A state education agency supplies technical colleges and supervised flying clubs with a six-rotor drone and its hand-held transmitter. Students learn to fly it, carry small cameras and sensors, and repair it after crashes. It is bought by tender for many sites, so it must use the batteries and payload mounts that they already own.

The drone travels on a van shelf with its propellers and battery fitted. One person must make it ready or stow it without tools. A damaged arm, propeller or leg must be replaceable with ordinary hand tools. Flights are in dry weather, often from rough, sloping grass. The pilot wears the transmitter on a neck strap and changes its cells without tools.

| Need | Target or limit |
|---|---|
| Volume | 2,000 sets a year |
| Span between opposite rotor axes | 700 mm |
| Payload | 0.5 kg |
| Payload mounts | clamp on two 10 mm round bars at 60 mm centres |
| Free height under the bars | at least 150 mm |
| Aircraft mass with battery, no payload | at most 1.8 kg |
| Thrust for 5 s | at least twice the loaded weight |
| Hover with payload, using 80% of the charge | at least 5 min |
| Battery | three lithium cells, 11.1 V, 2,200 mAh, 105 × 34 × 24 mm |
| Stowed size | at most 1,050 × 400 × 300 mm |
| Standing on a slope, loaded or empty | 20° in any direction |
| Level drop with payload | 100 mm, and fit to fly |
| Transmitter | six channels, eight AA cells, at most 700 g |

# The design

**What the aircraft must lift**

My mass budget for the aircraft is 1.3 kg. Adding up every piece and lead gives nearer 1.55 kg, still to be weighed, so I size for the heavier figure. With payload that is 2.05 kg, or 20.1 N.

Neighbouring rotors on a 700 mm span stand 350 mm apart. A 254 mm propeller leaves 96 mm between discs. A 305 mm one would also fit, but at equal speed its torque rises with the fifth power of diameter, about 2.5 times. That is too much for a small motor on three cells.

I take 9.3 N as full thrust per rotor, to be confirmed on a thrust stand. Six give 55.8 N, or 2.8 times the loaded weight.

**Fitting a 954 mm disc span on a shelf**

Open, the aircraft covers about 954 × 860 mm. Fixed arms therefore fail the 400 mm limit. Arms that hinge downward would reach 298 mm below their pivots, and these are only about 229 mm above the floor.

So the two side arms stay fixed and the other four swing 60° in plan to lie beside them. With the blades turned along the arms, the stowed size is 954 × 354 × 292 mm. The skids set the width and the spinners the height.

**An arm that cannot fold in flight**

Each folding arm pivots on its inner bolt, at 52 mm radius. Its outer bolt, at 75 mm, runs in curved slots in both centre plates, and the slot ends are the stops.

Friction alone would depend on how tight the user leaves the bolt. Instead, a knurled 15 mm wheel under the hub carries a 5.5 mm spigot. In the flying position this enters a 5.6 mm seat at the end of a 3.2 mm slot. The spigot is 1.3 mm high and three turns lower it 1.5 mm, so a slightly slack wheel still locks the arm. Peak motor torque loads the lock by only 0.16 N m / 0.023 m = 7 N.

**Arms and plates**

Round tubes would need clamp halves at both ends. A 12 mm square tube lies flat between plates and takes bolts straight through. The wall is 0.8 mm, in 6061-T6 aluminium, sawn, drilled and anodised.

At the outer hub bolt the moment is 9.3 × 275 = 2,560 N mm. The drilled section has a second moment of about 590 mm⁴, so the stress is 2,560 × 6 / 590 = 26 MPa, about a tenth of yield. The tip rises about 1.1 mm from the hub's rim. A bonded sleeve at each bolt stops the thin walls from collapsing.

The two centre plates are 164 mm across and 1.5 mm thick. They and the motor mounts are routed from phenolic laminate, which doesn't conduct beside open solder pads. Routing suits flat outlines at 2,000 to 12,000 a year and needs only rounded inside corners.

**Rotors**

Each propeller sits directly on an outrunner of 950 rpm/V, which gives about 0.01 N m per ampere. After 0.5 A of losses, 12.5 A gives 0.12 N m steadily and 16.5 A gives 0.16 N m for a minute. The most loaded rotor in a level hover needs about 3.75 N, hence 0.16 × 3.75 / 9.3 = 0.065 N m.

The 3 mm hardened shaft runs in two 683 bearings with 19 mm between centres. An E-clip passes the thrust to the lower one. The motor is open for cooling, which dry-weather use allows.

A slit collet grips the shaft when the spinner nut is tightened. At 0.5 N m the clamp force is about 0.5 / (0.2 × 0.005) = 500 N. At a friction coefficient of 0.2 and a mean radius of 4.4 mm, the propeller is held to 0.44 N m. The collet's 10.6° cone grips the 3 mm shaft less firmly, to at most 0.2 × 500 × 0.0015 / tan(10.6° + 11.3°) = 0.37 N m, against a peak of 0.16 N m. The nylon hub creeps, so the interval for retightening has to be found by test. Clockwise rotors have left-hand threads, so drag tightens every nut.

The propellers are moulded in glass-filled nylon, 6,000 of each hand a year.

**Payload behind, battery ahead**

The 10 mm payload bars hang in rubber bushes under two cross plates. The battery hangs on a tray at their front end, and the payload goes midway between the cross plates, 71 mm behind the hub's centre.

The empty aircraft balances about 8 mm behind the centre. With payload this becomes (1.55 × 8 + 0.5 × 71) / 2.05 = 23 mm, so the two rear rotors carry about 12% more than an equal share. The tray already stands against the front caps and cannot move forward to correct this. A payload clamped further forward can only ease it, as its clamps must stay behind the strap that holds the battery's lead. With clamps 20 mm long against that strap, the 23 mm falls to (1.55 × 8 + 0.5 × 61) / 2.05 = 21 mm.

Two 6 mm square spars carry the rear cross plate. With the whole weight on the rear legs, each sees 10 N × 70 mm at its last hub bolt, about 46 MPa in the drilled section.

**Standing on rough grass**

The legs stand 142 mm apart fore and aft, but the empty aircraft's centre of mass is only 8 mm behind the front pair. Skids that ended at the feet would let it nod over. At 350 mm long they reach 112 mm ahead of that centre. Taking its height as 225 mm, the tipping angle is atan(112 / 225) = 26°.

The legs are curved I-beams in glass-filled nylon, 10 mm wide with a 2 mm web. At 8,000 a year, moulding forms the ribs and nut pockets in one shot. The skids are 8 × 0.5 mm aluminium tube, each held by two spring pins.

**Power and leads**

The pack feeds a T plug, which is also the main switch, and then a distribution board between the centre plates. Each arm has its own fuse, plug and 30 A speed controller. All six plugs rise through a window in the top plate, so they can be reached with the hub closed. The leads run over the deck and none passes between the plates. Those of the folding arms are longest in the flying position.

Run straight to its plug, the pack's own lead would cross the payload space about 170 mm up. It therefore passes under the right bar just behind the pack, and a hook-and-loop strap, closed by hand, holds it outside that bar. Behind the strap 78 mm of the bar stay free for the payload's clamps.

Six motors at peak draw 99 A. The plug carries 60 A, or 100 A briefly, so the flight board allows 99 A for 5 s and then holds 60 A.

**The transmitter**

Two bought gimbals give four channels. The right toggle is a motor stop and takes the fifth; the knobs and the other toggle serve the sixth. Without the stop, the pilot would have to close the throttle and disarm. Its lever locks, and must be pulled out before it tips. The flight board is set to obey it at any throttle. Switched back, it leaves the motors off until the throttle is closed and they are armed again. The moulded ABS shells close with four screws. The cell lid snaps in, and a metal eye takes the neck strap.

Bought parts include the stators, magnets, bearings, speed controllers, receiver, regulator, gimbals, switches and standard fasteners.

**Building and repairing it**

Motors, arms and gear are sub-assemblies. The frame is built upside down on the top plate's bolts, which locate the arms, spacers and bottom plate in turn. Then come the gear, electronics, propellers and battery.

To change an arm, unplug it, free its leads, remove its two hub bolts and slide it out; the other bolts keep the hub together. A side arm's nuts sit in the 6 mm gap under the hub and need a thin spanner. A rear leg needs the arm above it folded, two bolts undone, its skid pin driven out, and the skid's rear cap and ring pulled off. The front legs' bolt heads lie under the hub, so for those the landing gear has to come off first.

**Check against the brief**

- Volume: the processes suit 2,000 sets a year; not costed.
- Span: met, 700 mm.
- Payload and mounts: met, 0.5 kg on 10 mm bars at 60 mm centres.
- Free height: met, with 150 mm asked. It is 195 mm under the bars, 190 mm under their hangers and 155 mm under the battery at the front end. Legs 25 mm shorter would leave only 130 mm there. The battery's lead is strapped outside the right bar.
- Aircraft mass: met on estimate, 1.3 to 1.55 kg of the 1.8 kg allowed; to be weighed.
- Thrust for 5 s: 2.8 times the loaded weight by calculation, or 2.8 / 1.12 = 2.5 times when held level with the payload behind; to be tested. Power rises with thrust to the power 1.5, so at the 60 A limit it falls to about 2.8 × (60 / 99)^(2/3) = 2.0 times.
- Hover: to be tested, with the weight of the main fuse included. At an estimated 19 A, 2.2 × 0.8 / 19 h gives 5.6 min. Scaling down from full thrust gives 99 / (55.8 / 20.1)^1.5 = 21.4 A and only 4.9 min, a miss. Unless the thrust stand shows less current, the aircraft must become lighter or its propellers more efficient.
- Battery: size met; the tray and strap suit the given pack. The peak also needs 99 / 2.2 = 45C and a T plug; the buyer must be asked whether its packs have both.
- Stowed size: met, 954 × 354 × 292 mm within 1,050 × 400 × 300 mm.
- Slope: tipping met by calculation, 26° forward, the worst direction, against 20°. Sliding is open: it takes a friction coefficient of tan 20° = 0.36 on grass, and skids that slip would need rubber grips.
- Drop: to be tested. A skid yields when about 2.5 times the loaded weight lands on one end. Stopping a 100 mm fall at that load takes 100 / 1.5 = 67 mm of give, which the gear lacks. So the shares of skid ends, legs and spars must first be worked out, and any that yield made thicker.
- Stowing without tools: drawn so, with four hand wheels. Whether fingers can turn them against their M3 lock nuts, and how many folds these nuts last, isn't shown yet; stiff ones need larger wheels.
- Repair with hand tools: met, with a thin spanner and a pin punch among them; a front leg is slow to change.
- Dry weather: met; nothing is sealed against rain.
- Transmitter: six channels, eight AA cells, a strap eye and a tool-free lid, met. Its mass is estimated at 600 to 630 g; to be weighed.

The wiring has a weak spot too, and it must be cured before release. The main battery pair has no fuse, because one that blew would stop all six rotors. But a short there could start a fire, so the plus lead needs a fuse on the aircraft's side of the T plug that carries 60 A steadily and 99 A for 5 s, leaves a short in one arm to that arm's own fuse, and still clears one in the main pair; its rating has to be worked out and tested. The model still lacks this fuse.

design.py (build123d, millimetres) builds the pieces and their assembly, and ends with product, the parts list, where each made piece names the folder of its shop programs. Its other words: bodies: what moves as one, the first standing still; joins: how the copies of a body hold; joints: a tree, each at 0 in the pose drawn; stops: copies that meet at the end of a range; cables: drawn only; order: each copy with the way it comes from, and how far; show: about six seconds of the product at work; beside: lies by the product; carries: the load of its use; yearly: how many are made in a year; spec: the ratings, loads, sizes and flows of such a product; drives: what moves each axis; tools: tool points with their payload; balances: it walks, flies, swims or balances. Part 1 of 3:

FILE: design.py
"""Folding 700 mm hexacopter on tall skid gear, with its six-channel transmitter. The nose points to +y."""

import functools
import math

from build123d import *


UP = (Align.CENTER, Align.CENTER, Align.MIN)
DOWN = (Align.CENTER, Align.CENTER, Align.MAX)
SIDES = (-1, 1)
M3_CLEAR = 3.2
DRAFT = 1
SHUT_OFF = 4  # the lean of faces on which a mould's halves shut

# Heights
GEAR_H = 215
GEAR_GAP = 6  # the spars and the arm nuts lie between hub and cross plates
PLATE_T = 1.5
TUBE, TUBE_R = 12, 0.5
TUBE_WALL = 0.8
Z_BOTTOM = GEAR_H + GEAR_GAP
Z_ARM = Z_BOTTOM + PLATE_T
Z_UPPER = Z_ARM + TUBE
Z_DECK = Z_UPPER + PLATE_T
Z_LEADS = GEAR_H - 190  # the heights in the leads' routes count from here

# Arms, counted clockwise from the nose; the odd rotors turn anticlockwise
ARMS = range(1, 7)
ARM_ANGLE = {n: 120 - 60 * n for n in ARMS}
BLADE_ANGLE = {1: 145, 2: 83, 3: 32, 4: 137, 5: 97, 6: 33}
NOSE_ARMS = (1, 6)
PLAIN_ARMS = (2, 3, 4, 5)
SIDE_ARMS = (2, 5)
FOLD_WAY = {1: -1, 3: 1, 4: -1, 6: 1}
FOLD_TO = {1: 2, 3: 2, 4: 5, 6: 5}
FOLD = 60
MOTOR_R = 350
TUBE_FROM, TUBE_L = 45, 290
PIVOT_R, CLAMP_R = 52, 75
TIP_BOLTS = (290, 330)
ARM_BOLTS = (PIVOT_R, CLAMP_R, *TIP_BOLTS)
CRUSH_D, CRUSH_L, CRUSH_LEAD = 5, TUBE - 2 * TUBE_WALL - 0.2, 0.3
FOLD_WASHER_D, FOLD_WASHER_T = 9, 0.8
LOCK_SEAT_D, LOCK_SPIGOT_D, LOCK_SPIGOT_H, LOCK_LEAD = 5.6, 5.5, 1.3, 0.3
LOCK_WHEEL_D, LOCK_WHEEL_H, LOCK_FLOOR, LOCK_POCKET = 15, 4.2, 1.2, (9, 5.6)  # the pocket holds an M3 lock nut by its flats
LOCK_PITCH, LOCK_TURNS = 0.5, 3
SLEEVE_FROM, SLEEVE_T = 135, 0.3

# Hub
HUB_D = 164
DECK_HOLE_D, DECK_HOLES = 10, [(s * 34, y) for s in SIDES for y in (20, 35)]
HUB_WINDOW, HUB_WINDOW_Y = (43, 42, 4), -13  # over the power board's sockets, fuses and battery pads
TAIL_HOLE_D, TAIL_HOLE_Y, NOSE_HOLE_Y = 8, -50, 77
LIGHTENING_D, LIGHTENING_Y = 26, 50
POWER_BOARD, POWER_BOARD_Y, POWER_BOARD_T, POWER_BOARD_GAP = (44, 56, 4), -8, 1.6, 3
POWER_SCREWS = [(sx * 10, POWER_BOARD_Y + sy * 22) for sx in SIDES for sy in SIDES]
Z_POWER = Z_ARM + POWER_BOARD_GAP + POWER_BOARD_T
SUPPLY_X, SUPPLY_Y, SUPPLY_PITCH, SUPPLY_ROWS = 17, -2, 12, {-1: (6, 5, 4), 1: (2, 1, 3)}  # the arms whose sockets stand left and right, from the nose back
SUPPLY_AT = {n: (s * SUPPLY_X, SUPPLY_Y - k * SUPPLY_PITCH) for s, row in SUPPLY_ROWS.items() for k, n in enumerate(row)}
MAIN_PADS, FEED_AT, FEED_PITCH = [(0, -3), (0, -14)], (0, -30), 2.5  # the regulator's socket is a JST XH
XT30, XT30_BASE_H, XT30_NOSE, XT30_PITCH, XT30_PIN_D = (5.2, 10.2, 14.5), 3.5, (3.8, 8.8, 7), 5, 2  # the XT30 pair, mated
XT30_CUP_D, XT30_CUP_H, XT30_HOLE_D = 2.8, 3, 1.8

# Motor mounts, about the motor's axis
MOUNT_ROOT, MOUNT_ROOT_W, MOUNT_NECK, MOUNT_NECK_W = -64, 15, -10, 23
MOUNT_RING_D, MOUNT_BORE_D = 40, 30
EAR_R, EAR_D, EAR_ANGLES = 21, 8, (0, 98, -98)
MOUNT_SLOT, MOUNT_SLOT_X = (26, 5), -40
SHAFT_CLEAR_D = 9
MOTOR_SCREWS = [(8, 0), (0, 9.5), (-8, 0), (0, -9.5)]  # the 16 x 19 mm cross of 22 mm outrunners

# Outrunner 2212, from the underside of its base
MOTOR_D = 27.8
BASE_T, BASE_CHAMFER = 4.5, 1.4
BASE_SHOULDER_D, STATOR_SEAT_D, SEAT_KNURL_L, BASE_H, BASE_BORE_D = 11, 9.02, 4, 22, 6  # the stator's seat is knurled next to its shoulder
BASE_VENT_D, BASE_VENT_R, LEAD_NOTCH_W, LEAD_NOTCH_ANGLE = 4, 9.5, 6, 135
SHAFT_D, SHAFT_FROM, SHAFT_TO = 3, -1.8, 42
BEARING_D, BEARING_W, BEARING_SEAT_D = 7, 3, 7.02  # 683; the seats leave room for retaining compound
JOURNAL_D, JOURNAL_TO = 2.99, BASE_H - BEARING_W  # below the upper bearing's seat the shaft is a sliding fit
CLIP_GROOVE_D, CLIP_T, CLIP_GROOVE_W = 2.3, 0.6, 0.65  # DIN 6799
STATOR_D, STATOR_BORE, STATOR_Z, STACK, TEETH = 22, 9, 8, 12, 12
YOKE_D, TOOTH_W, SHOE_T, SLOT_MOUTH, END_TURN = 12, 2, 1, 1.4, 1.7
POLES, MAGNET_T, MAGNET_ARC = 14, 1.5, 20
RING_BORE, RING_Z, RING_H = 25.8, 5.5, 16.5
CAP_Z = RING_Z + RING_H
CAP_SPIGOT_D, CAP_SPIGOT_H, CAP_ROOM_D, SHIM_T = 25.83, 2, 23, 0.5  # the spigot is knurled
CAP_RIM_H, CAP_CONE_H, CAP_H, CAP_HUB_D = 1.5, 4.5, 9, 9
CAP_VENT_D, CAP_VENT_R = 5, 8
CAP_BORE_D, SET_SCREW_Z, SET_SCREW_L = 2.99, 6.6, 3
SHAFT_FLATS, SHAFT_FLAT_L = 2.4, 4

# Collet adapter
COLLET_Z, COLLET_CONE_D, COLLET_CONE_H, COLLET_L = 32, 8, 8, 27
COLLET_BORE_D, COLLET_BORE_H, COLLET_SLIT_W, COLLET_SLIT_H = SHAFT_D, 11.5, 0.6, 11  # reamed H7: it slips on by hand, and the nut shuts it
STEM_D, STEM_PITCH, STEM_THREAD_L = 5, 0.8, 11
COLLAR_Z, COLLAR_D, COLLAR_FOOT_D, COLLAR_H, COLLAR_BORE_D = 34, 12, 10, 8, 5.2
PROP_Z = COLLAR_Z + COLLAR_H
PROP_WASHER_T = 1
SPINNER_D, SPINNER_H, SPINNER_SKIRT, SPINNER_TIP_D = 11, 18, 4, 3
SPINNER_TAP_H, SPINNER_DRILL_H, TOMMY_D, TOMMY_Z = 9.5, 11, 2, 14
TOMMY_SPOT_D, TOMMY_SPOT_X = 3, 2.8  # a spot face at each mouth of the tommy hole

PROP_HUB_D, PROP_HUB_H, PROP_BORE_D, PROP_PARTING = 13, 8, 5.1, 2
PROP_CAMBER = 0.004
SPINNER_Z = PROP_Z + PROP_HUB_H + PROP_WASHER_T
# radius, leading edge, trailing edge, blade angle, thickness, thickness at the edges
BLADE = [(4, 4, -4, 0, 4, 2.4), (8, 4.2, -4.2, 0, 3.9, 2.2), (13, 5, -4.5, 10, 3.5, 1.6), (19, 5.5, -5, 21, 3.1, 1.2), (27, 7, -6.5, 26, 2.7, 1),
         (36, 9, -9.5, 25, 2.4, 0.9), (48, 11, -13, 21, 2.2, 0.9), (60, 12.5, -14, 18, 2, 0.9), (72, 13, -14, 16, 1.9, 0.9), (84, 13, -12.5, 14, 1.7, 0.9),
         (96, 12, -10.5, 12, 1.6, 0.9), (107, 10.5, -8.5, 11, 1.5, 0.9), (116, 9, -6.5, 10, 1.4, 0.9), (122, 7, -5, 9, 1.3, 0.9), (125, 5.5, -4, 8, 1.2, 0.9), (127, 3.5, -2.5, 8, 1.1, 0.9)]

# Landing gear
GEAR_Y, LEG_PITCH, TRACK = -71, 142, 278
CROSS_L, CROSS_W, CROSS_T, CROSS_CUT = 176, 38, 3, 14
LEG_OFFSET, LEG_W, LEG_BOLTS = 6, 10, (65, 80)
CROSS_Y = [GEAR_Y + s * (LEG_PITCH / 2 - LEG_OFFSET) for s in (1, -1)]
SPAR, SPAR_WALL, SPAR_END, SPAR_RIM_Y = GEAR_GAP, 1, 4, -72
SPAR_X, SPAR_PIVOT_Y, SPAR_ARMS = PIVOT_R / 2, -PIVOT_R * math.sin(math.radians(60)), (3, 4)  # the spars run under the rear arms' pivots
GEAR_BOLT_X, GEAR_BOLT_Y = 40, 13
GEAR_BOLTS = [(s * x, e * GEAR_BOLT_Y) for x, e in ((GEAR_BOLT_X, 1), (SPAR_X, -1), (SPAR_X, 1)) for s in SIDES]
HUB_BOLTS = [(x, CROSS_Y[0] + y) for x, y in GEAR_BOLTS[:4]]
RIM_BOLTS = [(s * SPAR_X, SPAR_RIM_Y) for s in SIDES]
TAIL_BOLTS = [(x, CROSS_Y[1] - y) for x, y in GEAR_BOLTS[2:]]
SPAR_YS = [CROSS_Y[0] - GEAR_BOLT_Y, SPAR_PIVOT_Y, SPAR_RIM_Y, CROSS_Y[1] + GEAR_BOLT_Y, CROSS_Y[1] - GEAR_BOLT_Y]
SPAR_FROM = SPAR_YS[0] + SPAR_END
SPAR_L = SPAR_FROM - SPAR_YS[-1] + SPAR_END
LEG_H = GEAR_H - CROSS_T
FOOT_D, SKID_D, SKID_WALL, SKID_L = 12, 8, 0.5, 350
LEG_OUTER = [(143, 8), (137.5, 83), (119, 174), (86, LEG_H)]
LEG_INNER = [(135, 8), (128.5, 83), (109, 171), (78, 199)]
LEG_HEEL, LEG_FLANGE, LEG_CHORD, LEG_WEB, LEG_RIB, LEG_RIBS = 58, 3, 2.2, 2, 1.6, (50, 80, 110, 140, 165)
NUT_WINDOW, NUT_STOP = (5.7, 7.5), 3.2  # holds an M3 nut by its flats, and stops it under the bolt's hole
FOOT_BORE_D, SKID_RING_D, SKID_RING_L = 8.2, 11, 4
SKID_PIN_D, SKID_PIN_L, SKID_PIN_WALL = 2.5, 12, 0.5  # ISO 8752
LEG_YS = [GEAR_Y + s * LEG_PITCH / 2 for s in (1, -1)]
SKID_PIN_ZS = [(SKID_L + s * LEG_PITCH) / 2 for s in SIDES]
RAIL_D, RAIL_WALL, RAIL_L, RAIL_PITCH, RAIL_Y = 10, 0.5, 250, 60, -44
HANGER_DROP, HANGER_D, HANGER_BORE, HANGER_W, HANGER_FOOT, HANGER_FLANGE, HANGER_BOLTS = 12, 19, 14, 10, 34, 3, 26
BUSH_LIP_D, BUSH_LIP_T, BUSH_BORE_D, BUSH_BAND, RUBBER_GRIP = 16, 1.5, 10.1, 2, 0.3
Z_RAIL = LEG_H - HANGER_DROP
END_CAP_D, END_CAP_L, END_CAP_FLOOR = 12, 14, 2
TRAY, TRAY_Y, TRAY_HANGERS = (98, 58, 6), 42, 42
Z_TRAY = Z_RAIL - HANGER_DROP - PLATE_T

# Battery, three cells
PACK, PACK_Y, PACK_PAD_T, STRAP_W, STRAP_T = (34, 105, 24), 33, 6, 20, 1.2
LEAD_STRAP_W, LEAD_STRAP_REACH, LEAD_STRAP_LEAN, LEAD_STRAP_Y = 10, 16, 38, -46  # from the right bar out and down to the battery's lead
Z_PACK = Z_TRAY - PACK_PAD_T - PACK[2]
T_PLUG, T_PLUG_AT, T_PITCH = (13, 8, 13), (43, -106, GEAR_H + 2), 6

# Speed controllers: place along, width and height of the sleeve
ESC_R, ESC_SKIN, ESC_CORNER = 147, 0.4, 3
ESC_ROWS = [(0, 19, 8), (5, 21, 10), (17, 22, 10), (22, 28, 10), (51, 28, 10), (56, 23, 8), (63, 21, 7.5)]
ESC_BOARD_Z, ESC_BOARD_T = 2.4, 1.2
TIE_X, TIE_W, TIE_T = 37, 2.5, 1
BULLET_R, BULLET_D, BULLET_L = 268, 5, 24
BULLETS = [(12.5, Z_DECK - 6), (18, Z_DECK - 2), (24, Z_DECK - 4)]

# Flight controller, from the middle of its underside
FC_W, FC_L, FC_H, FC_R, FC_WALL, FC_Y, FC_SEAM, FC_PAD_T = 32, 50, 16, 3, 1.5, 33, 5, 3
FC_BOARD, FC_BOARD_T = (28, 46, 2), 1.2
FC_SCREWS = [(-10, 19), (10, -9)]
FC_PORT = (22, 8.3)
FC_SERIAL_PORT, FC_SERIAL_Y = (7, 3.6), -0.5  # for a four-way JST SH plug
FC_BEEPER_AT = (8.3, 16.3)
PIN_PITCH, HEADER_WAYS, HEADER_Y, SERVO_PLUG_L = 2.54, 8, -19.5, 14  # the 0.1 inch servo plug

# Receiver, on arm 4, and regulator, over the right spar and the rear cross plate
RECEIVER, RECEIVER_AT, RECEIVER_TURN, RECEIVER_TAPE = (54, 26, 13), (121, 15), 18, (32, 18, 2)
SHELF, SHELF_R, SHELF_TIES = [(101, -TUBE / 2), (142, -TUBE / 2), (145, 12), (138, 32), (94, 18)], 3, (105, 137)
REGULATOR, REGULATOR_AT, REGULATOR_SCREWS = (72, 30, 13), (17, -127), (62, 20)
REGULATOR_TAPE, REGULATOR_TAPE_YS, REGULATOR_PAD, REGULATOR_PAD_X = (SPAR, 18, 2), (-106, CROSS_Y[1]), (8, 30, SPAR + 2), 9
UNIT_WALL = 1

# Transmitter, from the middle of the seam between its shells; it lies on its wedge-shaped back
TX_AT, TX_YAW, TX_LEAN, TX_DEPTH = (-5.5, -331), -1, 10, 35
TX_W, TX_FOOT, TX_SHOULDER, TX_FACET = 188, -72, 83, 11
TX_WALL, TX_DRAFT, BOSS_DRAFT, TX_EDGE_R = 2, 1.5, 0.7, 5
TX_BLEND_R = TX_WALL / 2  # in the corners where walls meet
TX_FACE, TX_POD_H, TX_WING_H, TX_RELIEF, TX_RECESS = 14, 17, 5, 1.5, 0.6
TX_BODY = [(TX_W / 2, TX_FOOT, 14), (TX_W / 2, TX_SHOULDER - TX_FACET, 9), (TX_W / 2 - TX_FACET, TX_SHOULDER, 9)]
TX_WINGS = [(63, 68, 5), (55, 101, 6)]
TX_POD = [(27, 60, 6), (37, 76, 8), (34, 105, 6), (24, 110, 8)]
TX_BADGE = [(19, -27, 3), (30, -17, 3), (30, 3, 2), (8, 6, 2), (8, 52, 4)]
TX_YOKE, TX_YOKE_Y = (25, 12, 4), 33
TX_PANEL, TX_PANEL_Y = (166, 44, 5), -41
TX_BOSSES = [(s * x, y) for x, y in ((80, -58), (64, 72)) for s in SIDES]
TX_BOARD_Z, TX_BOARD_T = 4.4, 1.6
TX_BOARD = [(74, -62, 3), (74, 3, 3), (23.5, 3, 2), (23.5, 99, 3)]
TX_BOARD_SCREWS = [(-50, -55), (50, -55), (-50, -20), (50, -20), (0, -24), (0, 20), (0, 58)]
GIMBAL_X, GIMBAL_Y, GIMBAL_Z, GIMBAL_RING_D, GIMBAL_HOLE_D, GIMBAL_SCREWS = 55, 31, -2, 66, 53, (46, 38)
STICK_THROW, THROTTLE_SET, STICK_SHOULDER, STICK_THREAD_L, DRUM_R, DRUM_L = 25, 18, 38, 7, 14, 36
TIP_D, TIP_H, TIP_TAP_H, TIP_DRILL_H = 8, 16, 8.5, 10.5
LCD_Y, LCD, LCD_OPENING, WINDOW, WINDOW_T = 82, (44, 30, 8), (37, 23), (42, 28, 2), 1
TRIMS = [(-54, -6, 0), (54, -6, 0), (-17.5, 30, 90), (17.5, 30, 90)]
TRIM_CAP, TRIM_CROWN, TRIM_RECESS = (26, 4.2), 3, (42, 10)
REVERSERS = [(-8, -37), (8, -37), (25, -37), (-8, -50), (8, -50)]
POWER_AT = (68, -42)
KNOB_X, KNOB_Y, KNOB_Z, KNOB_D, KNOB_H, KNOB_FLUTES = 45, 91, 3, 13, 15, 15
KNOB_BORE_H, KNOB_PLAY, KNOB_GRIP, KNOB_GRIP_H, KNOB_HOLLOW = 12, 0.1, 0.06, 2.5, (10.4, 1.5)  # the end of the bore grips the shaft
EYE_Y, EYE_D, EYE_H, EYE_DOME_R, EYE_HOLE_D, EYE_HOLE_Z = 44, 9, 15, 3, 4.5, 10.5
EYE_T, EYE_SHOULDER = 3, 7.5  # thin enough for a strap's snap hook
EYE_TAP_H, EYE_DRILL_H = 5.5, 6.5
AERIAL_HINGE_Y, AERIAL_L, AERIAL_FOLD, AERIAL_NECK = 137, 93, 85, 5.4
JACK_Z, JACK_HOLE_D, TOGGLE_HOLE_D = -18, 8.3, 6.2
TX_FEET_X, TX_FEET_Z = 74, (-36, 5)
BEEPER_Y, SOUND_HOLE_D, SOUND_PITCH, SOUND_RINGS = 39, 3, 5, (1, 2)
BAY, BAY_Y, BAY_FLOOR, BAY_LEDGE, BAY_LEAD_HOLE, BAY_LEAD_X = (138, 62, 3), -23.5, -15, 2.5, (5.5, 8, 1), -64.4
LID, LID_SINK, LID_PLAY = (141.8, 66.8, 5.2), 0.1, 0.3
HOOK_W, HOOK_T, HOOK_SLOT, TAB_Y, TAB_ROOT, TAB_REACH = 12, 1.5, (10.4, 21), 17, 4, 2.5  # the lid's two tabs and its latch
LATCH_W, LATCH_H, LATCH_BARB, LATCH_RAMP, NAIL_D, NAIL_DEPTH = 8.4, 13, 1, 3, 12, 0.9
CELLS, CELL_D, CELL_L, CELL_PITCH = 8, 14.3, 50.3, 15  # AA
POCKET_D, CELL_SPRING_L, CELL_CONTACT_T = 14.6, 3, 0.5


def polar(r, angle):
    return r * math.cos(math.radians(angle)), r * math.sin(math.radians(angle))


def tan(angle):
    return math.tan(math.radians(angle))


def symmetric(half, inset=0):
    """A rounded outline, mirrored about the y axis, from its right-hand corners (x, y, radius)."""
    corners = half + [(-x, y, r) for x, y, r in reversed(half)]
    with BuildSketch() as outline:
        Polygon(*[c[:2] for c in corners], align=None)
        for x, y, r in corners:
            fillet(outline.vertices().sort_by_distance((x, y, 0))[0], r)
        if inset:
            offset(amount=-inset)
    return outline.sketch


def turned(profile):
    """A solid of revolution about z from its (radius, z) corners."""
    with BuildPart() as solid:
        with BuildSketch(Plane.XZ):
            Polygon(*profile, align=None)
        revolve(axis=Axis.Z)
    return solid.part


def sleeve(outer, bore, length):
    return turned([(bore / 2, 0), (outer / 2, 0), (outer / 2, length), (bore / 2, length)])


def post(d, z0, z1, draft=BOSS_DRAFT):
    """A moulded post or core pin: d across at its tip z1, and growing toward its root z0."""
    return turned([(0, z0), (d / 2 + abs(z1 - z0) * tan(draft), z0), (d / 2, z1), (0, z1)])


def drilled(d, z0, z1):
    """A blind hole from z0 to z1, with the drill's point."""
    return turned([(0, z0), (d / 2, z0), (d / 2, z1), (0, z1 + math.copysign(d / 2 / tan(59), z1 - z0))])


def tapped(d, drill_d, thread_h, drill_h):
    """A blind thread that rises from z = 0, with the drilled hole beyond it."""
    return turned([(0, 0), (d / 2, 0), (d / 2, thread_h), (drill_d / 2, thread_h), (drill_d / 2, drill_h), (0, drill_h + drill_d / 2 / tan(59))])


def block(size, corner=0):
    """A block that stands on z = 0, with rounded upright corners."""
    with BuildPart() as solid:
        Box(*size, align=UP)
        if corner:
            fillet(solid.edges().filter_by(Axis.Z), corner)
    return solid.part


# ---- Standard parts

@functools.cache
def make_button_screw(length):
    with BuildPart() as screw:
        with BuildSketch(Plane.XZ):
            with BuildLine():
                Polyline((1.15, 1.65), (0, 1.65), (0, -length), (1.15, -length), (1.5, 0.35 - length), (1.5, 0), (2.85, 0), (2.85, 0.25))
                RadiusArc((2.85, 0.25), (1.15, 1.65), -3)
            make_face()
        revolve(axis=Axis.Z)
        with BuildSketch(Plane.XY.offset(1.65)):
            RegularPolygon(1, 6, major_radius=False)
        extrude(amount=-1.1, mode=Mode.SUBTRACT)
    return screw.part


@functools.cache
def make_pan_screw(d, length, head_d, head_h, point):
    with BuildPart() as screw:
        add(turned([(0, -length), (d / 2 - point * 0.48, -length), (d / 2, point - length), (d / 2, 0), (head_d / 2, 0), (head_d / 2, head_h / 2), (head_d / 3, head_h), (0, head_h)]))
        with Locations((0, 0, head_h)):
            Box(d, d / 4, head_h, mode=Mode.SUBTRACT)
            Box(d / 4, d, head_h, mode=Mode.SUBTRACT)
    return screw.part


def make_small_tapping_screw(length):
    return make_pan_screw(2.2, length, 4.2, 1.8, 1.8)


def make_tapping_screw():
    return make_pan_screw(2.9, 9.5, 5.5, 2.4, 2.3)


def make_set_screw():
    with BuildPart() as screw:
        add(turned([(0, -SET_SCREW_L), (1.15, -SET_SCREW_L), (1.5, 0.35 - SET_SCREW_L), (1.5, 0), (0, 0)]))
        with BuildSketch():
            RegularPolygon(0.75, 6, major_radius=False)
        extrude(amount=-1.2, mode=Mode.SUBTRACT)
    return screw.part


@functools.cache
def make_lock_nut():
    with BuildPart() as nut:
        with BuildSketch():
            RegularPolygon(2.75, 6, major_radius=False)
        extrude(amount=2.4)
        with Locations((0, 0, 2.4)):
            Cone(2.6, 2.2, 1.6, align=UP)
        Hole(1.5)
    return nut.part


def make_panel_nut(d, across):
    with BuildPart() as nut:
        with BuildSketch():
            RegularPolygon(across / 2, 6, major_radius=False)
            Circle(d / 2, mode=Mode.SUBTRACT)
        extrude(amount=2)
    return nut.part


def make_e_clip():
    with BuildPart() as clip:
        with BuildSketch():
            Circle(3)
            Circle(CLIP_GROOVE_D / 2, mode=Mode.SUBTRACT)
            Polygon((0, -0.97), (1, -0.97), (3, -1.4), (3, 1.4), (1, 0.97), (0, 0.97), align=None, mode=Mode.SUBTRACT)
        extrude(amount=CLIP_T)
    return clip.part


def make_spring_pin():
    with BuildPart() as pin:
        Cylinder(SKID_PIN_D / 2, SKID_PIN_L)
        chamfer(pin.edges().filter_by(GeomType.CIRCLE), 0.5, SKID_PIN_WALL / 2)
        Hole(SKID_PIN_D / 2 - SKID_PIN_WALL)
        Box(0.3, SKID_PIN_D, SKID_PIN_L, align=(Align.CENTER, Align.MAX, Align.CENTER), mode=Mode.SUBTRACT)
    return pin.part


def make_bearing_outer():
    r = BEARING_D / 2
    return turned([(3.1, 0), (r - 0.15, 0), (r, 0.15), (r, BEARING_W - 0.15), (r - 0.15, BEARING_W), (3.1, BEARING_W), (3.1, BEARING_W - 0.3), (2.2, BEARING_W - 0.3), (2.2, 0.3), (3.1, 0.3)])


def make_bearing_inner():
    return sleeve(4.3, SHAFT_D, BEARING_W)


# ---- Frame

FOLD_BOLTS = [polar(CLAMP_R, ARM_ANGLE[n]) for n in FOLD_WAY]


def hub_outline():
    """What both centre plates share: bolt holes, the slots that the folding arms' outer bolts run in, and four open holes."""
    with BuildSketch() as plan:
        Circle(HUB_D / 2)
        with Locations(*[polar(PIVOT_R, ARM_ANGLE[n]) for n in ARMS], *[polar(CLAMP_R, ARM_ANGLE[n]) for n in SIDE_ARMS]):
            Circle(M3_CLEAR / 2, mode=Mode.SUBTRACT)
        for n, way in FOLD_WAY.items():
            with BuildLine(mode=Mode.PRIVATE):
                swing = CenterArc(polar(PIVOT_R, ARM_ANGLE[n]), CLAMP_R - PIVOT_R, ARM_ANGLE[n], way * FOLD)
            SlotArc(swing, M3_CLEAR, mode=Mode.SUBTRACT)
        with Locations(*DECK_HOLES):
            Circle(DECK_HOLE_D / 2, mode=Mode.SUBTRACT)
        with Locations(*HUB_BOLTS, *RIM_BOLTS):
            Circle(M3_CLEAR / 2, mode=Mode.SUBTRACT)
    return plan.sketch


def make_top_plate():
    with BuildPart() as plate:
        with BuildSketch():
            add(hub_outline())
            with Locations((0, HUB_WINDOW_Y)):
                RectangleRounded(*HUB_WINDOW, mode=Mode.SUBTRACT)
            with Locations((0, TAIL_HOLE_Y)):
                Circle(TAIL_HOLE_D / 2, mode=Mode.SUBTRACT)
            with Locations((0, NOSE_HOLE_Y)):
                Circle(M3_CLEAR / 2, mode=Mode.SUBTRACT)
        extrude(amount=PLATE_T)
    return plate.part


def make_bottom_plate():
    with BuildPart() as plate:
        with BuildSketch():
            add(hub_outline())
            with Locations((0, LIGHTENING_Y), (0, -LIGHTENING_Y)):
                Circle(LIGHTENING_D / 2, mode=Mode.SUBTRACT)
            with Locations(*POWER_SCREWS):
                Circle(M3_CLEAR / 2, mode=Mode.SUBTRACT)
            with Locations(*FOLD_BOLTS):
                Circle(LOCK_SEAT_D / 2, mode=Mode.SUBTRACT)  # a seat for the lock wheel's spigot at each slot's flying end
        extrude(amount=PLATE_T)
    return plate.part


def make_lock_wheel():
    """A knurled thumb wheel round a lock nut. Its spigot fills the seat and is too wide for the slot, so an arm folds only three turns later."""
    bore, spigot, rim = M3_CLEAR / 2, LOCK_SPIGOT_D / 2, LOCK_WHEEL_D / 2
    with BuildPart() as wheel:
        add(turned([(bore, -LOCK_WHEEL_H), (rim, -LOCK_WHEEL_H), (rim, -LOCK_LEAD), (rim - LOCK_LEAD, 0), (spigot, 0), (spigot, LOCK_SPIGOT_H - LOCK_LEAD), (spigot - LOCK_LEAD, LOCK_SPIGOT_H), (bore, LOCK_SPIGOT_H)]))
        with BuildSketch(Plane.XY.offset(-LOCK_FLOOR)):
            SlotOverall(*LOCK_POCKET)
        extrude(amount=-LOCK_WHEEL_H, mode=Mode.SUBTRACT)
    return wheel.part


def make_arm_tube():
    with BuildPart() as tube:
        with BuildSketch(Plane.YZ):
            RectangleRounded(TUBE, TUBE, TUBE_R)
            Rectangle(TUBE - 2 * TUBE_WALL, TUBE - 2 * TUBE_WALL, mode=Mode.SUBTRACT)
        extrude(amount=TUBE_L)
        with Locations(*[(r - TUBE_FROM, 0) for r in ARM_BOLTS]):
            Hole(M3_CLEAR / 2)
    return tube.part


def make_crush_sleeve():
    """Bonded inside the tube, on a pin through the bolt's holes: it props the walls, and the plates bear on the tube alone."""
    r, bore = CRUSH_D / 2, M3_CLEAR / 2
    return turned([(bore, 0), (r, 0), (r, CRUSH_L - CRUSH_LEAD), (r - CRUSH_LEAD, CRUSH_L), (bore, CRUSH_L)])


def make_nose_sleeve():
    with BuildPart() as skin:
        with BuildSketch(Plane.YZ):
            RectangleRounded(TUBE + 2 * SLEEVE_T, TUBE + 2 * SLEEVE_T, TUBE_R + SLEEVE_T)
            RectangleRounded(TUBE, TUBE, TUBE_R, mode=Mode.SUBTRACT)
        extrude(amount=MOTOR_R + MOUNT_ROOT - SLEEVE_FROM - 0.5)
    return skin.part


def mount_outline():
    """What both plates of a motor mount share: a tapered tail on the tube and a round head with three ears."""
    ears = [polar(EAR_R, a) for a in EAR_ANGLES]
    with BuildSketch() as plan:
        Circle(MOUNT_RING_D / 2)
        with Locations(*ears):
            Circle(EAR_D / 2)
        Polygon((MOUNT_ROOT, -MOUNT_ROOT_W / 2), (MOUNT_NECK, -MOUNT_NECK_W / 2), (MOUNT_NECK, MOUNT_NECK_W / 2), (MOUNT_ROOT, MOUNT_ROOT_W / 2), align=None)
        fillet([v for v in plan.vertices() if abs(math.hypot(v.X, v.Y) - MOUNT_RING_D / 2) < 0.01], 4)
        fillet(plan.vertices().group_by(Axis.X)[0], 1.5)
        with Locations(*ears, *[(r - MOTOR_R, 0) for r in TIP_BOLTS]):
            Circle(M3_CLEAR / 2, mode=Mode.SUBTRACT)
        with Locations((MOUNT_SLOT_X, 0)):
            SlotOverall(*MOUNT_SLOT, mode=Mode.SUBTRACT)
    return plan.sketch


def make_motor_plate():
    with BuildPart() as plate:
        with BuildSketch():
            add(mount_outline())
            Circle(SHAFT_CLEAR_D / 2, mode=Mode.SUBTRACT)
            with Locations(*MOTOR_SCREWS):
                Circle(M3_CLEAR / 2, mode=Mode.SUBTRACT)
        extrude(amount=PLATE_T)
    return plate.part


def make_guard_plate():
    with BuildPart() as plate:
        with BuildSketch():
            add(mount_outline())
            Circle(MOUNT_BORE_D / 2, mode=Mode.SUBTRACT)
        extrude(amount=PLATE_T)
    return plate.part


# ---- Landing gear

HANGER_XS = [s * RAIL_PITCH / 2 + t * HANGER_BOLTS / 2 for s in SIDES for t in SIDES]


def make_cross_plate():
    x, y = CROSS_L / 2, CROSS_W / 2
    with BuildPart() as plate:
        with BuildSketch():
            add(symmetric([(x - 2 * CROSS_CUT, -y, 8), (x, CROSS_CUT - y, 6), (x, y, 3)]))
            with Locations(*GEAR_BOLTS, *[(h, 0) for h in HANGER_XS], *[(s * b, LEG_OFFSET) for s in SIDES for b in LEG_BOLTS]):
                Circle(M3_CLEAR / 2, mode=Mode.SUBTRACT)
            with Locations((-56, 13), (56, 13)):
                SlotOverall(10, 5, mode=Mode.SUBTRACT)
            with Locations((-9, 6), (9, 6)):
                Circle(2.5, mode=Mode.SUBTRACT)
            with Locations((-17, -9), (17, -9)):
                SlotOverall(9, 6, mode=Mode.SUBTRACT)
        extrude(amount=CROSS_T)
    return plate.part


def make_gear_spar():
    """A square tube over each rail, bolted to the hub in three places and to the rear cross plate in two."""
    with BuildPart() as spar:
        with BuildSketch(Plane.YZ):
            RectangleRounded(SPAR, SPAR, TUBE_R)
            Rectangle(SPAR - 2 * SPAR_WALL, SPAR - 2 * SPAR_WALL, mode=Mode.SUBTRACT)
        extrude(amount=SPAR_L)
        with Locations(*[(SPAR_FROM - y, 0) for y in SPAR_YS]):
            Hole(M3_CLEAR / 2)
    return spar.part


def leg_outline():
    with BuildSketch() as plan:
        with BuildLine():
            outer = ThreePointArc(*LEG_OUTER[:3])
            TangentArc(*LEG_OUTER[2:], tangent=outer % 1)
            inner = ThreePointArc(*LEG_INNER[:3])
            TangentArc(*LEG_INNER[2:], tangent=inner % 1)
            Polyline(LEG_INNER[-1], (LEG_HEEL, LEG_INNER[-1][1]), (LEG_HEEL, LEG_H), LEG_OUTER[-1])
            Line(LEG_INNER[0], LEG_OUTER[0])
        make_face()
    return plan.sketch


def leg_bolt_holes():
    with BuildPart() as pins:
        with Locations(*[(x, LEG_H - LEG_FLANGE - 0.5, 0) for x in LEG_BOLTS]):
            Cylinder(M3_CLEAR / 2, LEG_FLANGE + 1, rotation=(-90, 0, 0), align=UP)
    return pins.part


NUT_WINDOW_Y = LEG_H - LEG_FLANGE - NUT_WINDOW[1] / 2


def leg_nut_windows():
    with BuildPart() as windows:
        with BuildSketch(Plane.XY.offset(-NUT_STOP)):
            with Locations(*[(x, NUT_WINDOW_Y) for x in LEG_BOLTS]):
                RectangleRounded(*NUT_WINDOW, 0.4)
        extrude(amount=LEG_W)
    return windows.part


def make_leg_moulding():
    """A curved I-beam, drawn flat: x outward, y up."""
    foot = (TRACK / 2, FOOT_D / 2)
    with BuildPart() as leg:
        with BuildSketch():
            add(leg_outline())
            with Locations(foot):
                Circle(FOOT_D / 2)
        extrude(amount=LEG_W / 2, taper=0.6)
        with BuildSketch(Plane.XY.offset(LEG_W / 2)):
            add(leg_outline())
            offset(amount=-LEG_CHORD)
            with Locations(*[(TRACK / 2, y) for y in LEG_RIBS]):
                Rectangle(TRACK, LEG_RIB, mode=Mode.SUBTRACT)
            with Locations(foot):
                Rectangle(30, FOOT_D + 3, mode=Mode.SUBTRACT)
            with Locations((LEG_BOLTS[-1] + NUT_WINDOW[0] / 2 + LEG_CHORD, LEG_H)):
                Rectangle(60, 60, align=(Align.MAX, Align.CENTER), mode=Mode.SUBTRACT)
        extrude(amount=(LEG_WEB - LEG_W) / 2, taper=DRAFT, mode=Mode.SUBTRACT)
        mirror(about=Plane.XY)
        with Locations((sum(LEG_BOLTS) / 2, LEG_H - 1)):
            Box(LEG_BOLTS[1] - LEG_BOLTS[0] + 10, 2, LEG_W)  # the seat and the nuts' windows have no draft
        add(leg_nut_windows(), mode=Mode.SUBTRACT)
        with BuildSketch():
            with Locations((sum(LEG_BOLTS) / 2, NUT_WINDOW_Y)):
                RectangleRounded(3, NUT_WINDOW[1], 1)
        extrude(amount=LEG_W, both=True, mode=Mode.SUBTRACT)
        with Locations(foot):
            Hole(FOOT_BORE_D / 2)
        add(leg_bolt_holes(), mode=Mode.SUBTRACT)
    return leg.part


def make_leg():
    with BuildPart() as leg:
        add(make_leg_moulding())
        with Locations((TRACK / 2, FOOT_D / 2)):
            Cylinder(SKID_PIN_D / 2, 2 * FOOT_D, rotation=(0, 90, 0), mode=Mode.SUBTRACT)  # for the skid's pin
    return leg.part


def make_rail_hanger():
    """Drawn flat about the rail's axis, its foot toward +y."""
    with BuildPart() as hanger:
        with BuildSketch():
            Circle(HANGER_D / 2)
            with Locations((0, HANGER_DROP - HANGER_FLANGE - 1)):
                Rectangle(HANGER_BORE - 2, 4)
        extrude(amount=HANGER_W / 2, taper=0.6)
        mirror(about=Plane.XY)
        with Locations((0, HANGER_DROP - HANGER_FLANGE / 2)):
            Box(HANGER_FOOT, HANGER_FLANGE, HANGER_W)
        Hole(HANGER_BORE / 2)
        with Locations(*[(s * HANGER_BOLTS / 2, HANGER_DROP, 0) for s in SIDES]):
            Cylinder(M3_CLEAR / 2, 2 * HANGER_FLANGE + 1, rotation=(90, 0, 0), mode=Mode.SUBTRACT)
    return hanger.part


def make_rail_bush():
    """A rubber grommet that damps the rail, and grips it by a narrow band so that a hand can slide the tray."""
    bore, grip, seat, lip = BUSH_BORE_D / 2, (RAIL_D - RUBBER_GRIP) / 2, HANGER_BORE / 2, BUSH_LIP_D / 2
    h, band = HANGER_W / 2, BUSH_BAND / 2
    half = [(grip, band), (bore, band + 0.5), (bore, h + BUSH_LIP_T), (lip, h + BUSH_LIP_T), (lip, h), (seat, h)]
    return turned([(r, -z) for r, z in half] + half[::-1])


def make_rail():
    return sleeve(RAIL_D, RAIL_D - 2 * RAIL_WALL, RAIL_L)


def make_skid():
    with BuildPart() as skid:
        add(sleeve(SKID_D, SKID_D - 2 * SKID_WALL, SKID_L))
        with Locations(*[(0, 0, z) for z in SKID_PIN_ZS]):
            Cylinder(SKID_PIN_D / 2, 2 * SKID_D, rotation=(0, 90, 0), mode=Mode.SUBTRACT)  # a spring pin fixes it in each foot
    return skid.part


def make_skid_ring():
    """One on each side of a leg's foot keeps grit out of its bore and the skid from rattling."""
    return sleeve(SKID_RING_D, SKID_D - RUBBER_GRIP, SKID_RING_L)


def end_cap(tube_d):
    """The tube's end stops at z = 0."""
    with BuildPart() as cap:
        with Locations((0, 0, END_CAP_FLOOR)):
            Cylinder(END_CAP_D / 2, END_CAP_L, align=DOWN)
        fillet(cap.edges().sort_by(Axis.Z)[-1], END_CAP_FLOOR)
        Cylinder((tube_d - RUBBER_GRIP) / 2, END_CAP_L, align=DOWN, mode=Mode.SUBTRACT)
    return cap.part


def make_skid_cap():
    return end_cap(SKID_D)


def make_rail_cap():
    return end_cap(RAIL_D)


def make_battery_tray():
    with BuildPart() as tray:
        with BuildSketch():
            RectangleRounded(*TRAY)
            with Locations(*[(x, s * TRAY_HANGERS / 2) for x in HANGER_XS for s in SIDES]):
                Circle(M3_CLEAR / 2, mode=Mode.SUBTRACT)
            with GridLocations(PACK[0] + STRAP_T, 0, 2, 1):
                SlotOverall(STRAP_W + 4, 3, rotation=90, mode=Mode.SUBTRACT)
            with GridLocations(RAIL_PITCH + 8, 0, 2, 1):
                RectangleRounded(18, STRAP_W + 4, 4, mode=Mode.SUBTRACT)
        extrude(amount=PLATE_T)
    return tray.part


# ---- Motor

def make_motor_base():
    r, seat, bearing = MOTOR_D / 2, STATOR_SEAT_D / 2, BEARING_SEAT_D / 2
    with BuildPart() as base:
        add(turned([(bearing + 0.2, 0), (r - BASE_CHAMFER, 0), (r, BASE_CHAMFER), (r, BASE_T), (BASE_SHOULDER_D / 2, BASE_T), (BASE_SHOULDER_D / 2, STATOR_Z), (seat, STATOR_Z),
                    (seat, BASE_H - 0.8), (seat - 0.3, BASE_H), (bearing + 0.2, BASE_H), (bearing, BASE_H - 0.3), (bearing, BASE_H - BEARING_W), (BASE_BORE_D / 2, BASE_H - BEARING_W),
                    (BASE_BORE_D / 2, BEARING_W), (bearing, BEARING_W), (bearing, 0.3)]))
        with Locations(*MOTOR_SCREWS):
            Hole(1.5)
        with PolarLocations(BASE_VENT_R, 4, LEAD_NOTCH_ANGLE):
            Hole(BASE_VENT_D / 2)
        with BuildSketch():
            SlotCenterPoint(polar(r, LEAD_NOTCH_ANGLE), polar(BASE_VENT_R, LEAD_NOTCH_ANGLE), LEAD_NOTCH_W)
        extrude(amount=BASE_T, mode=Mode.SUBTRACT)
    return base.part


@functools.cache
def make_stator_stack():
    with BuildPart() as stack:
        with BuildSketch():
            Circle(STATOR_D / 2)
            Circle(STATOR_D / 2 - SHOE_T, mode=Mode.SUBTRACT)
            with PolarLocations(STATOR_D / 2, TEETH, 180 / TEETH):
                Rectangle(3 * SHOE_T, SLOT_MOUTH, mode=Mode.SUBTRACT)
            with PolarLocations(STATOR_D / 4, TEETH):
                Rectangle(STATOR_D / 2 - SHOE_T, TOOTH_W)
            Circle(YOKE_D / 2)
            Circle(STATOR_BORE / 2, mode=Mode.SUBTRACT)
        extrude(amount=STACK)
        Cone(STATOR_BORE / 2 + 0.3, STATOR_BORE / 2, 0.3, align=UP, mode=Mode.SUBTRACT)
    return stack.part


def make_winding():
    """Twelve coils, and the ring of links under them that joins them into three phases."""
    root, tip = YOKE_D / 2 + 0.1, STATOR_D / 2 - SHOE_T - 0.4
    with BuildPart() as coil:
        for x, width in ((root, 3), (tip, 4.7)):
            with BuildSketch(Plane((x, 0, STACK / 2), (0, 1, 0), (1, 0, 0))):
                RectangleRounded(width, STACK + 2 * END_TURN, 1.4)
        loft(ruled=True)
        Box(STATOR_D, TOOTH_W, STACK, align=(Align.MIN, Align.CENTER, Align.MIN), mode=Mode.SUBTRACT)
    with BuildPart() as winding:
        with PolarLocations(0, TEETH):
            add(coil.part)
        with Locations((0, 0, -END_TURN - 0.3)):
            add(sleeve(2 * tip - 1, 2 * root + 1, 1))
    return winding.part


def make_magnet():
    with BuildPart() as magnet:
        with BuildSketch(Plane.XZ):
            with Locations((RING_BORE / 2, 0)):
                Rectangle(MAGNET_T, STACK, align=(Align.MAX, Align.MIN))
        revolve(axis=Axis.Z, revolution_arc=MAGNET_ARC)
    return magnet.part


def make_flux_ring():
    r, bore = MOTOR_D / 2, RING_BORE / 2
    return turned([(bore, 0), (r, 0), (r, RING_H), (bore + 0.2, RING_H), (bore, RING_H - 0.3)])


def make_bell_cap():
    r, hub, spigot = MOTOR_D / 2, CAP_HUB_D / 2, CAP_SPIGOT_D / 2
    with BuildPart() as cap:
        add(turned([(CAP_BORE_D / 2, SHIM_T), (CAP_ROOM_D / 2, SHIM_T), (CAP_ROOM_D / 2, -CAP_SPIGOT_H), (spigot - 0.2, -CAP_SPIGOT_H), (spigot, 0.4 - CAP_SPIGOT_H), (spigot, 0), (r, 0),
                    (r, CAP_RIM_H), (hub, CAP_CONE_H), (hub, CAP_H - 0.4), (hub - 0.4, CAP_H), (CAP_BORE_D / 2, CAP_H)]))
        with PolarLocations(CAP_VENT_R, 4, 45):
            Hole(CAP_VENT_D / 2)
        with Locations((0, 0, SET_SCREW_Z)):
            Cylinder(1.5, CAP_HUB_D + 1, rotation=(0, 90, 0), mode=Mode.SUBTRACT)
    return cap.part


def make_motor_shaft():
    r, journal, groove = SHAFT_D / 2, JOURNAL_D / 2, CLIP_GROOVE_D / 2
    land = CLIP_GROOVE_W - CLIP_T
    with BuildPart() as shaft:
        add(turned([(0, SHAFT_FROM), (r - 0.3, SHAFT_FROM), (journal, SHAFT_FROM + 0.3), (journal, -CLIP_T), (groove, -CLIP_T), (groove, land), (journal, land),
                    (journal, JOURNAL_TO), (r, JOURNAL_TO), (r, SHAFT_TO - 0.3), (r - 0.3, SHAFT_TO), (0, SHAFT_TO)]))
        with Locations((0, 0, CAP_Z + SET_SCREW_Z)):
            with GridLocations(SHAFT_FLATS + SHAFT_D, 0, 2, 1):
                Box(SHAFT_D, SHAFT_D, SHAFT_FLAT_L, mode=Mode.SUBTRACT)  # a flat under each set screw
    return shaft.part


# ---- Propeller and its adapter

def cone_r(z):
    """Radius of the collet's cone, z above its mouth."""
    return (COLLET_CONE_D - (COLLET_CONE_D - STEM_D) * z / COLLET_CONE_H) / 2


def make_collet():
    with BuildPart() as collet:
        add(turned([(0, 0), (cone_r(0), 0), (STEM_D / 2, COLLET_CONE_H), (STEM_D / 2, COLLET_L - 0.6), (STEM_D / 2 - 0.6, COLLET_L), (0, COLLET_L)]))
        add(drilled(COLLET_BORE_D, 0, COLLET_BORE_H), mode=Mode.SUBTRACT)
        Box(2 * COLLET_CONE_D, COLLET_SLIT_W, COLLET_SLIT_H, align=UP, mode=Mode.SUBTRACT)
    return collet.part


def make_left_hand_collet():
    """For the clockwise rotors, so that the propeller's drag tightens the nut; only the thread differs."""
    return make_collet()


COLLAR_MOUTH_R = cone_r(COLLAR_Z - COLLET_Z)
COLLAR_CONE_H = COLLET_CONE_H * (COLLET_CONE_D - COLLAR_BORE_D) / (COLLET_CONE_D - STEM_D) - (COLLAR_Z - COLLET_Z)


def make_drive_collar():
    return turned([(COLLAR_MOUTH_R, 0), (COLLAR_FOOT_D / 2, 0), (COLLAR_D / 2, COLLAR_H / 2), (COLLAR_D / 2, COLLAR_H), (COLLAR_BORE_D / 2, COLLAR_H), (COLLAR_BORE_D / 2, COLLAR_CONE_H)])


def make_spinner():
    with BuildPart() as spinner:
        with BuildSketch(Plane.XZ):
            with BuildLine():
                Polyline((SPINNER_TIP_D / 2, SPINNER_H), (0, SPINNER_H), (0, 0), (SPINNER_D / 2, 0), (SPINNER_D / 2, SPINNER_SKIRT))
                TangentArc((SPINNER_D / 2, SPINNER_SKIRT), (SPINNER_TIP_D / 2, SPINNER_H), tangent=(0, 1))
            make_face()
        revolve(axis=Axis.Z)
        add(tapped(STEM_D, 4.2, SPINNER_TAP_H, SPINNER_DRILL_H), mode=Mode.SUBTRACT)
        with Locations((0, 0, TOMMY_Z)):
            Cylinder(TOMMY_D / 2, SPINNER_D, rotation=(0, 90, 0), mode=Mode.SUBTRACT)
            with PolarLocations(TOMMY_SPOT_X, 2):
                Cylinder(TOMMY_SPOT_D / 2, SPINNER_D, rotation=(0, 90, 0), align=UP, mode=Mode.SUBTRACT)
    return spinner.part


def make_left_hand_spinner():
    return make_spinner()


def blade_base(row, y):
    """Height of the line midway up a blade's edges, which the mould parts on."""
    radius, lead, trail, angle = row[:4]
    return PROP_PARTING + y * tan(angle) - PROP_CAMBER * min(angle / 8, 1) * (y - lead) * (y - trail)


def blade_section(row):
    """An under-cambered aerofoil, thickest a third of the chord behind its leading edge."""
    radius, lead, trail, angle, thick, edge = row
    crown = [(0, 0), (0.1, 0.65), (0.3, 1), (0.5, 0.9), (0.75, 0.52), (1, 0)]
    spots = [(lead + (trail - lead) * s, rise) for s, rise in crown]
    upper = [(radius, y, blade_base(row, y) + edge / 2 + rise * (thick - edge)) for y, rise in spots]
    lower = [(radius, y, blade_base(row, y) - edge / 2) for y, rise in spots]
    steps = [s for s, rise in crown]
    return Wire([Edge.make_spline(upper, parameters=steps), Edge.make_line(upper[-1], lower[-1]), Edge.make_spline(lower, parameters=steps), Edge.make_line(lower[0], upper[0])])


@functools.cache
def make_propeller_ccw():
    r = PROP_HUB_D / 2
    blade = Solid.make_loft([blade_section(row) for row in BLADE])
    with BuildPart() as propeller:
        add(turned([(0, 0), (r - PROP_PARTING * tan(DRAFT), 0), (r, PROP_PARTING), (r - (PROP_HUB_H - PROP_PARTING) * tan(DRAFT), PROP_HUB_H), (0, PROP_HUB_H)]))
        with PolarLocations(0, 2):
            add(blade)
        Hole(PROP_BORE_D / 2)
    return propeller.part


def make_propeller_cw():
    with BuildPart() as propeller:
        add(make_propeller_ccw())
        mirror(about=Plane.XZ, mode=Mode.REPLACE)
    return propeller.part


# ---- Electrics of the aircraft

def esc_skin(inset):
    with BuildPart() as skin:
        for x, w, h in ESC_ROWS:
            with BuildSketch(Plane((x, 0, h / 2), (0, 1, 0), (1, 0, 0))):
                RectangleRounded(w - 2 * inset, h - 2 * inset, ESC_CORNER - inset)
        loft(ruled=True)
    return skin.part


def make_esc_sleeve():
    with BuildPart() as skin:
        add(esc_skin(0))
        add(esc_skin(ESC_SKIN), mode=Mode.SUBTRACT)
    return skin.part

def make_esc_board():
    """Controller and gate drivers below; six transistors and the input capacitor above."""
    top = ESC_BOARD_Z + ESC_BOARD_T
    with BuildPart() as board:
        with Locations((31, 0, ESC_BOARD_Z)):
            Box(56, 17, ESC_BOARD_T, align=UP)
        with Locations((36.5, 0, ESC_BOARD_Z)):
            Box(28, 25, ESC_BOARD_T, align=UP)
        with Locations((36.5, 0, ESC_SKIN)):
            with GridLocations(14, 0, 2, 1):
                Box(7, 7, ESC_BOARD_Z - ESC_SKIN, align=UP)
        with Locations((36.5, 0, top)):
            with GridLocations(8.5, 12, 3, 2):
                Box(6, 6.5, 2.3, align=UP)
        with Locations((14, 0, top + 2.7)):
            Cylinder(2.8, 11, rotation=(0, 90, 0))
    return board.part


def make_esc_heat_sink():
    floor = ESC_BOARD_Z + ESC_BOARD_T + 2.3
    with BuildPart() as sink:
        with Locations((36.5, 0, floor)):
            Box(27, 22, 1.2, align=UP)
            with GridLocations(0, 3.5, 1, 7):
                Box(27, 1, ESC_ROWS[3][2] - ESC_SKIN - floor, align=UP)
    return sink.part


def make_cable_tie(skin):
    """Drawn tight round a speed controller and the tube under it; skin is the thickness of a sleeve on that tube."""
    x, w, h = ESC_ROWS[3]
    side, corner = TUBE + 2 * skin, TUBE_R + skin
    low, high = (side / 2 - corner, corner - side), (w / 2 - ESC_CORNER, ESC_CORNER)
    slope = math.degrees(math.atan2(high[1] - low[1], high[0] - low[0]) + math.asin((corner - ESC_CORNER) / math.dist(low, high)))
    reach = [c * tan(slope / 2) for c in (corner, ESC_CORNER)]
    knee = ESC_CORNER - ESC_CORNER * tan(45 - slope / 2)
    half = [(low[0] + reach[0], -side, corner), (w / 2, knee, ESC_CORNER), (w / 2, h, ESC_CORNER)]
    with BuildPart() as tie:
        with BuildSketch(Plane.YZ):
            add(symmetric(half, -TIE_T))
            add(symmetric(half), mode=Mode.SUBTRACT)
        extrude(amount=TIE_W / 2, both=True)
        with Locations((0, -w / 2 - 2.3, h / 2)):
            Box(4.7, 3.6, 5)
    return tie.part


def make_bullet_pair():
    r = BULLET_D / 2
    return turned([(0, 0), (r - 0.8, 0), (r, 3), (r, BULLET_L - 3), (r - 1, BULLET_L), (0, BULLET_L)])


def make_power_board():
    with BuildPart() as board:
        with BuildSketch():
            with Locations((0, POWER_BOARD_Y)):
                RectangleRounded(*POWER_BOARD)
        extrude(amount=POWER_BOARD_T)
        with Locations(*POWER_SCREWS):
            Hole(M3_CLEAR / 2)
        with Locations(*SUPPLY_AT.values()):
            with GridLocations(0, XT30_PITCH, 1, 2):
                Hole(XT30_HOLE_D / 2)
    return board.part


def xt30_form(w, length, h):
    """Keyed by two bevels at its minus end, -y."""
    with BuildPart() as form:
        Box(w, length, h, align=UP)
        chamfer(form.edges().filter_by(Axis.Z).group_by(Axis.Y)[0], w / 4)
    return form.part


def make_supply_socket():
    w, length, h = XT30_NOSE
    with BuildPart() as socket:
        add(xt30_form(*XT30[:2], XT30_BASE_H))
        add(xt30_form(w, length, XT30_BASE_H + h))
        with GridLocations(0, XT30_PITCH, 1, 2):
            Cylinder(XT30_HOLE_D / 2 - 0.1, POWER_BOARD_T + 1, align=DOWN)
            with Locations((0, 0, XT30_BASE_H)):
                Cylinder(XT30_PIN_D / 2 - 0.02, h, align=UP, mode=Mode.SUBTRACT)
    return socket.part


def make_supply_plug():
    """From its mouth."""
    w, length, h = XT30_NOSE
    with BuildPart() as plug:
        add(xt30_form(*XT30[:2], XT30[2] - XT30_BASE_H))
        add(xt30_form(w + 0.1, length + 0.1, h), mode=Mode.SUBTRACT)
        with GridLocations(0, XT30_PITCH, 1, 2):
            with Locations((0, 0, 1)):
                Cylinder(XT30_PIN_D / 2, h, align=UP)
            with Locations((0, 0, XT30[2] - XT30_BASE_H)):
                Cylinder(XT30_CUP_D / 2, XT30_CUP_H, align=UP)
    return plug.part


def make_battery():
    with BuildPart() as pack:
        Box(*PACK, align=UP)
        fillet(pack.edges(), 2)
    return pack.part


def make_battery_strap():
    w, h = PACK[0], PACK[2] + PACK_PAD_T + PLATE_T
    with BuildPart() as strap:
        with BuildSketch(Plane.XZ):
            with Locations((0, h / 2)):
                RectangleRounded(w + 2 * STRAP_T, h + 2 * STRAP_T, 1 + STRAP_T)
                RectangleRounded(w, h, 1, mode=Mode.SUBTRACT)
        extrude(amount=STRAP_W / 2, both=True)
    return strap.part


def make_lead_strap():
    """A loop round the bar, whose axis is the origin, and the battery's two leads beside it."""
    with BuildPart() as strap:
        with BuildSketch(Plane.XZ):
            with Locations((LEAD_STRAP_REACH / 2, 0)):
                SlotCenterToCenter(LEAD_STRAP_REACH, RAIL_D + 2 * STRAP_T)
                SlotCenterToCenter(LEAD_STRAP_REACH, RAIL_D, mode=Mode.SUBTRACT)
        extrude(amount=LEAD_STRAP_W / 2, both=True)
    return strap.part


def t_blades():
    """The bar of the T, at +x, is plus, and its stem is minus."""
    with BuildPart() as blades:
        with Locations((T_PITCH / 2, 0, 0)):
            Box(1, 4, 7, align=UP)
        with Locations((-T_PITCH / 2, 0, 0)):
            Box(4, 1, 7, align=UP)
    return blades.part


def make_t_plug():
    with BuildPart() as plug:
        add(block(T_PLUG, 1.5))
        with Locations((0, 0, -7)):
            add(t_blades())
    return plug.part


def make_t_socket():
    with BuildPart() as socket:
        add(block(T_PLUG, 1.5))
        with Locations((0, 0, T_PLUG[2] - 7)):
            add(t_blades(), mode=Mode.SUBTRACT)
    return socket.part


def fc_shell(height, inset):
    """The controller's tray or lid as a solid, from the seam at z = 0 to its floor at z = height."""
    with BuildPart() as shell:
        with BuildSketch():
            RectangleRounded(FC_W - 2 * inset, FC_L - 2 * inset, FC_R - inset)
        extrude(amount=height - math.copysign(inset, height), taper=DRAFT)
        fillet(shell.faces().sort_by(Axis.Z)[-1 if height > 0 else 0].edges(), 2 - inset)
    return shell.part


def fc_tray_pins():
    with BuildPart() as pins:
        with Locations(*FC_SCREWS):
            add(post(4.5, -FC_SEAM - 1, 2 - FC_SEAM, DRAFT))
            Cylinder(1.2, FC_SEAM, align=DOWN)
    return pins.part


def make_controller_tray():
    with BuildPart() as tray:
        add(fc_shell(-FC_SEAM, 0))
        add(fc_shell(-FC_SEAM, FC_WALL), mode=Mode.SUBTRACT)
        with Locations(*FC_SCREWS):
            add(post(6.6, 1 - FC_SEAM, -FC_BOARD_T, DRAFT))
        with Locations((0, HEADER_Y, 1 - FC_SEAM), (8, 19, 1 - FC_SEAM)):  # rests for the board
            Box(6, 1.2, FC_SEAM - 1 - FC_BOARD_T, align=UP)
        add(fc_tray_pins(), mode=Mode.SUBTRACT)
    return tray.part


def fc_ports():
    """Notches in the lid's rim: behind for the servo plugs, and on the right for the lead that tunes and updates the controller."""
    with BuildPart() as ports:
        for (w, h), wall in ((FC_PORT, Pos(0, (FC_WALL - FC_L) / 2)), (FC_SERIAL_PORT, Pos((FC_W - FC_WALL) / 2, FC_SERIAL_Y) * Rot(0, 0, 90))):
            with BuildSketch(Plane.XY.offset(h)):
                with Locations(wall):
                    Rectangle(w, FC_WALL + 2)
            extrude(amount=-h - 1, taper=-SHUT_OFF)
    return ports.part


def make_controller_lid():
    height = FC_H - FC_SEAM
    with BuildPart() as lid:
        add(fc_shell(height, 0))
        add(fc_shell(height, FC_WALL), mode=Mode.SUBTRACT)
        with Locations(*FC_SCREWS):
            add(post(4.6, height - 1, 0))
            add(post(1.7, 0, height - FC_WALL, 0.6), mode=Mode.SUBTRACT)
        add(fc_ports(), mode=Mode.SUBTRACT)
        with Locations(FC_BEEPER_AT):
            Hole(SOUND_HOLE_D / 2)
    return lid.part


def make_flight_board():
    with BuildPart() as board:
        with BuildSketch():
            RectangleRounded(*FC_BOARD)
            with Locations(*FC_SCREWS):
                Circle(1.2, mode=Mode.SUBTRACT)
        extrude(amount=FC_BOARD_T)
    return board.part


def servo_pins(ways, side=0.64):
    """Three rows of square pins that point to -y from y = 0."""
    with BuildPart() as pins:
        with BuildSketch(Plane.XZ):
            with Locations((0, 1.5 * PIN_PITCH)):
                with GridLocations(PIN_PITCH, PIN_PITCH, ways, 3):
                    Rectangle(side, side)
        extrude(amount=6)
    return pins.part


def make_servo_header():
    with BuildPart() as header:
        Box(HEADER_WAYS * PIN_PITCH, PIN_PITCH, 3 * PIN_PITCH, align=(Align.CENTER, Align.MIN, Align.MIN))
        add(servo_pins(HEADER_WAYS))
        with GridLocations(PIN_PITCH, 0, HEADER_WAYS, 1):
            for reach in (1.5 * PIN_PITCH, 2.5 * PIN_PITCH):  # the upper rows' tails, bent down to the board
                with Locations((0, reach, reach + 0.32)):
                    Box(0.64, 0.64, reach + 0.32, align=DOWN)
                    Box(0.64, reach, 0.64, align=(Align.CENTER, Align.MAX, Align.MAX))
    return header.part
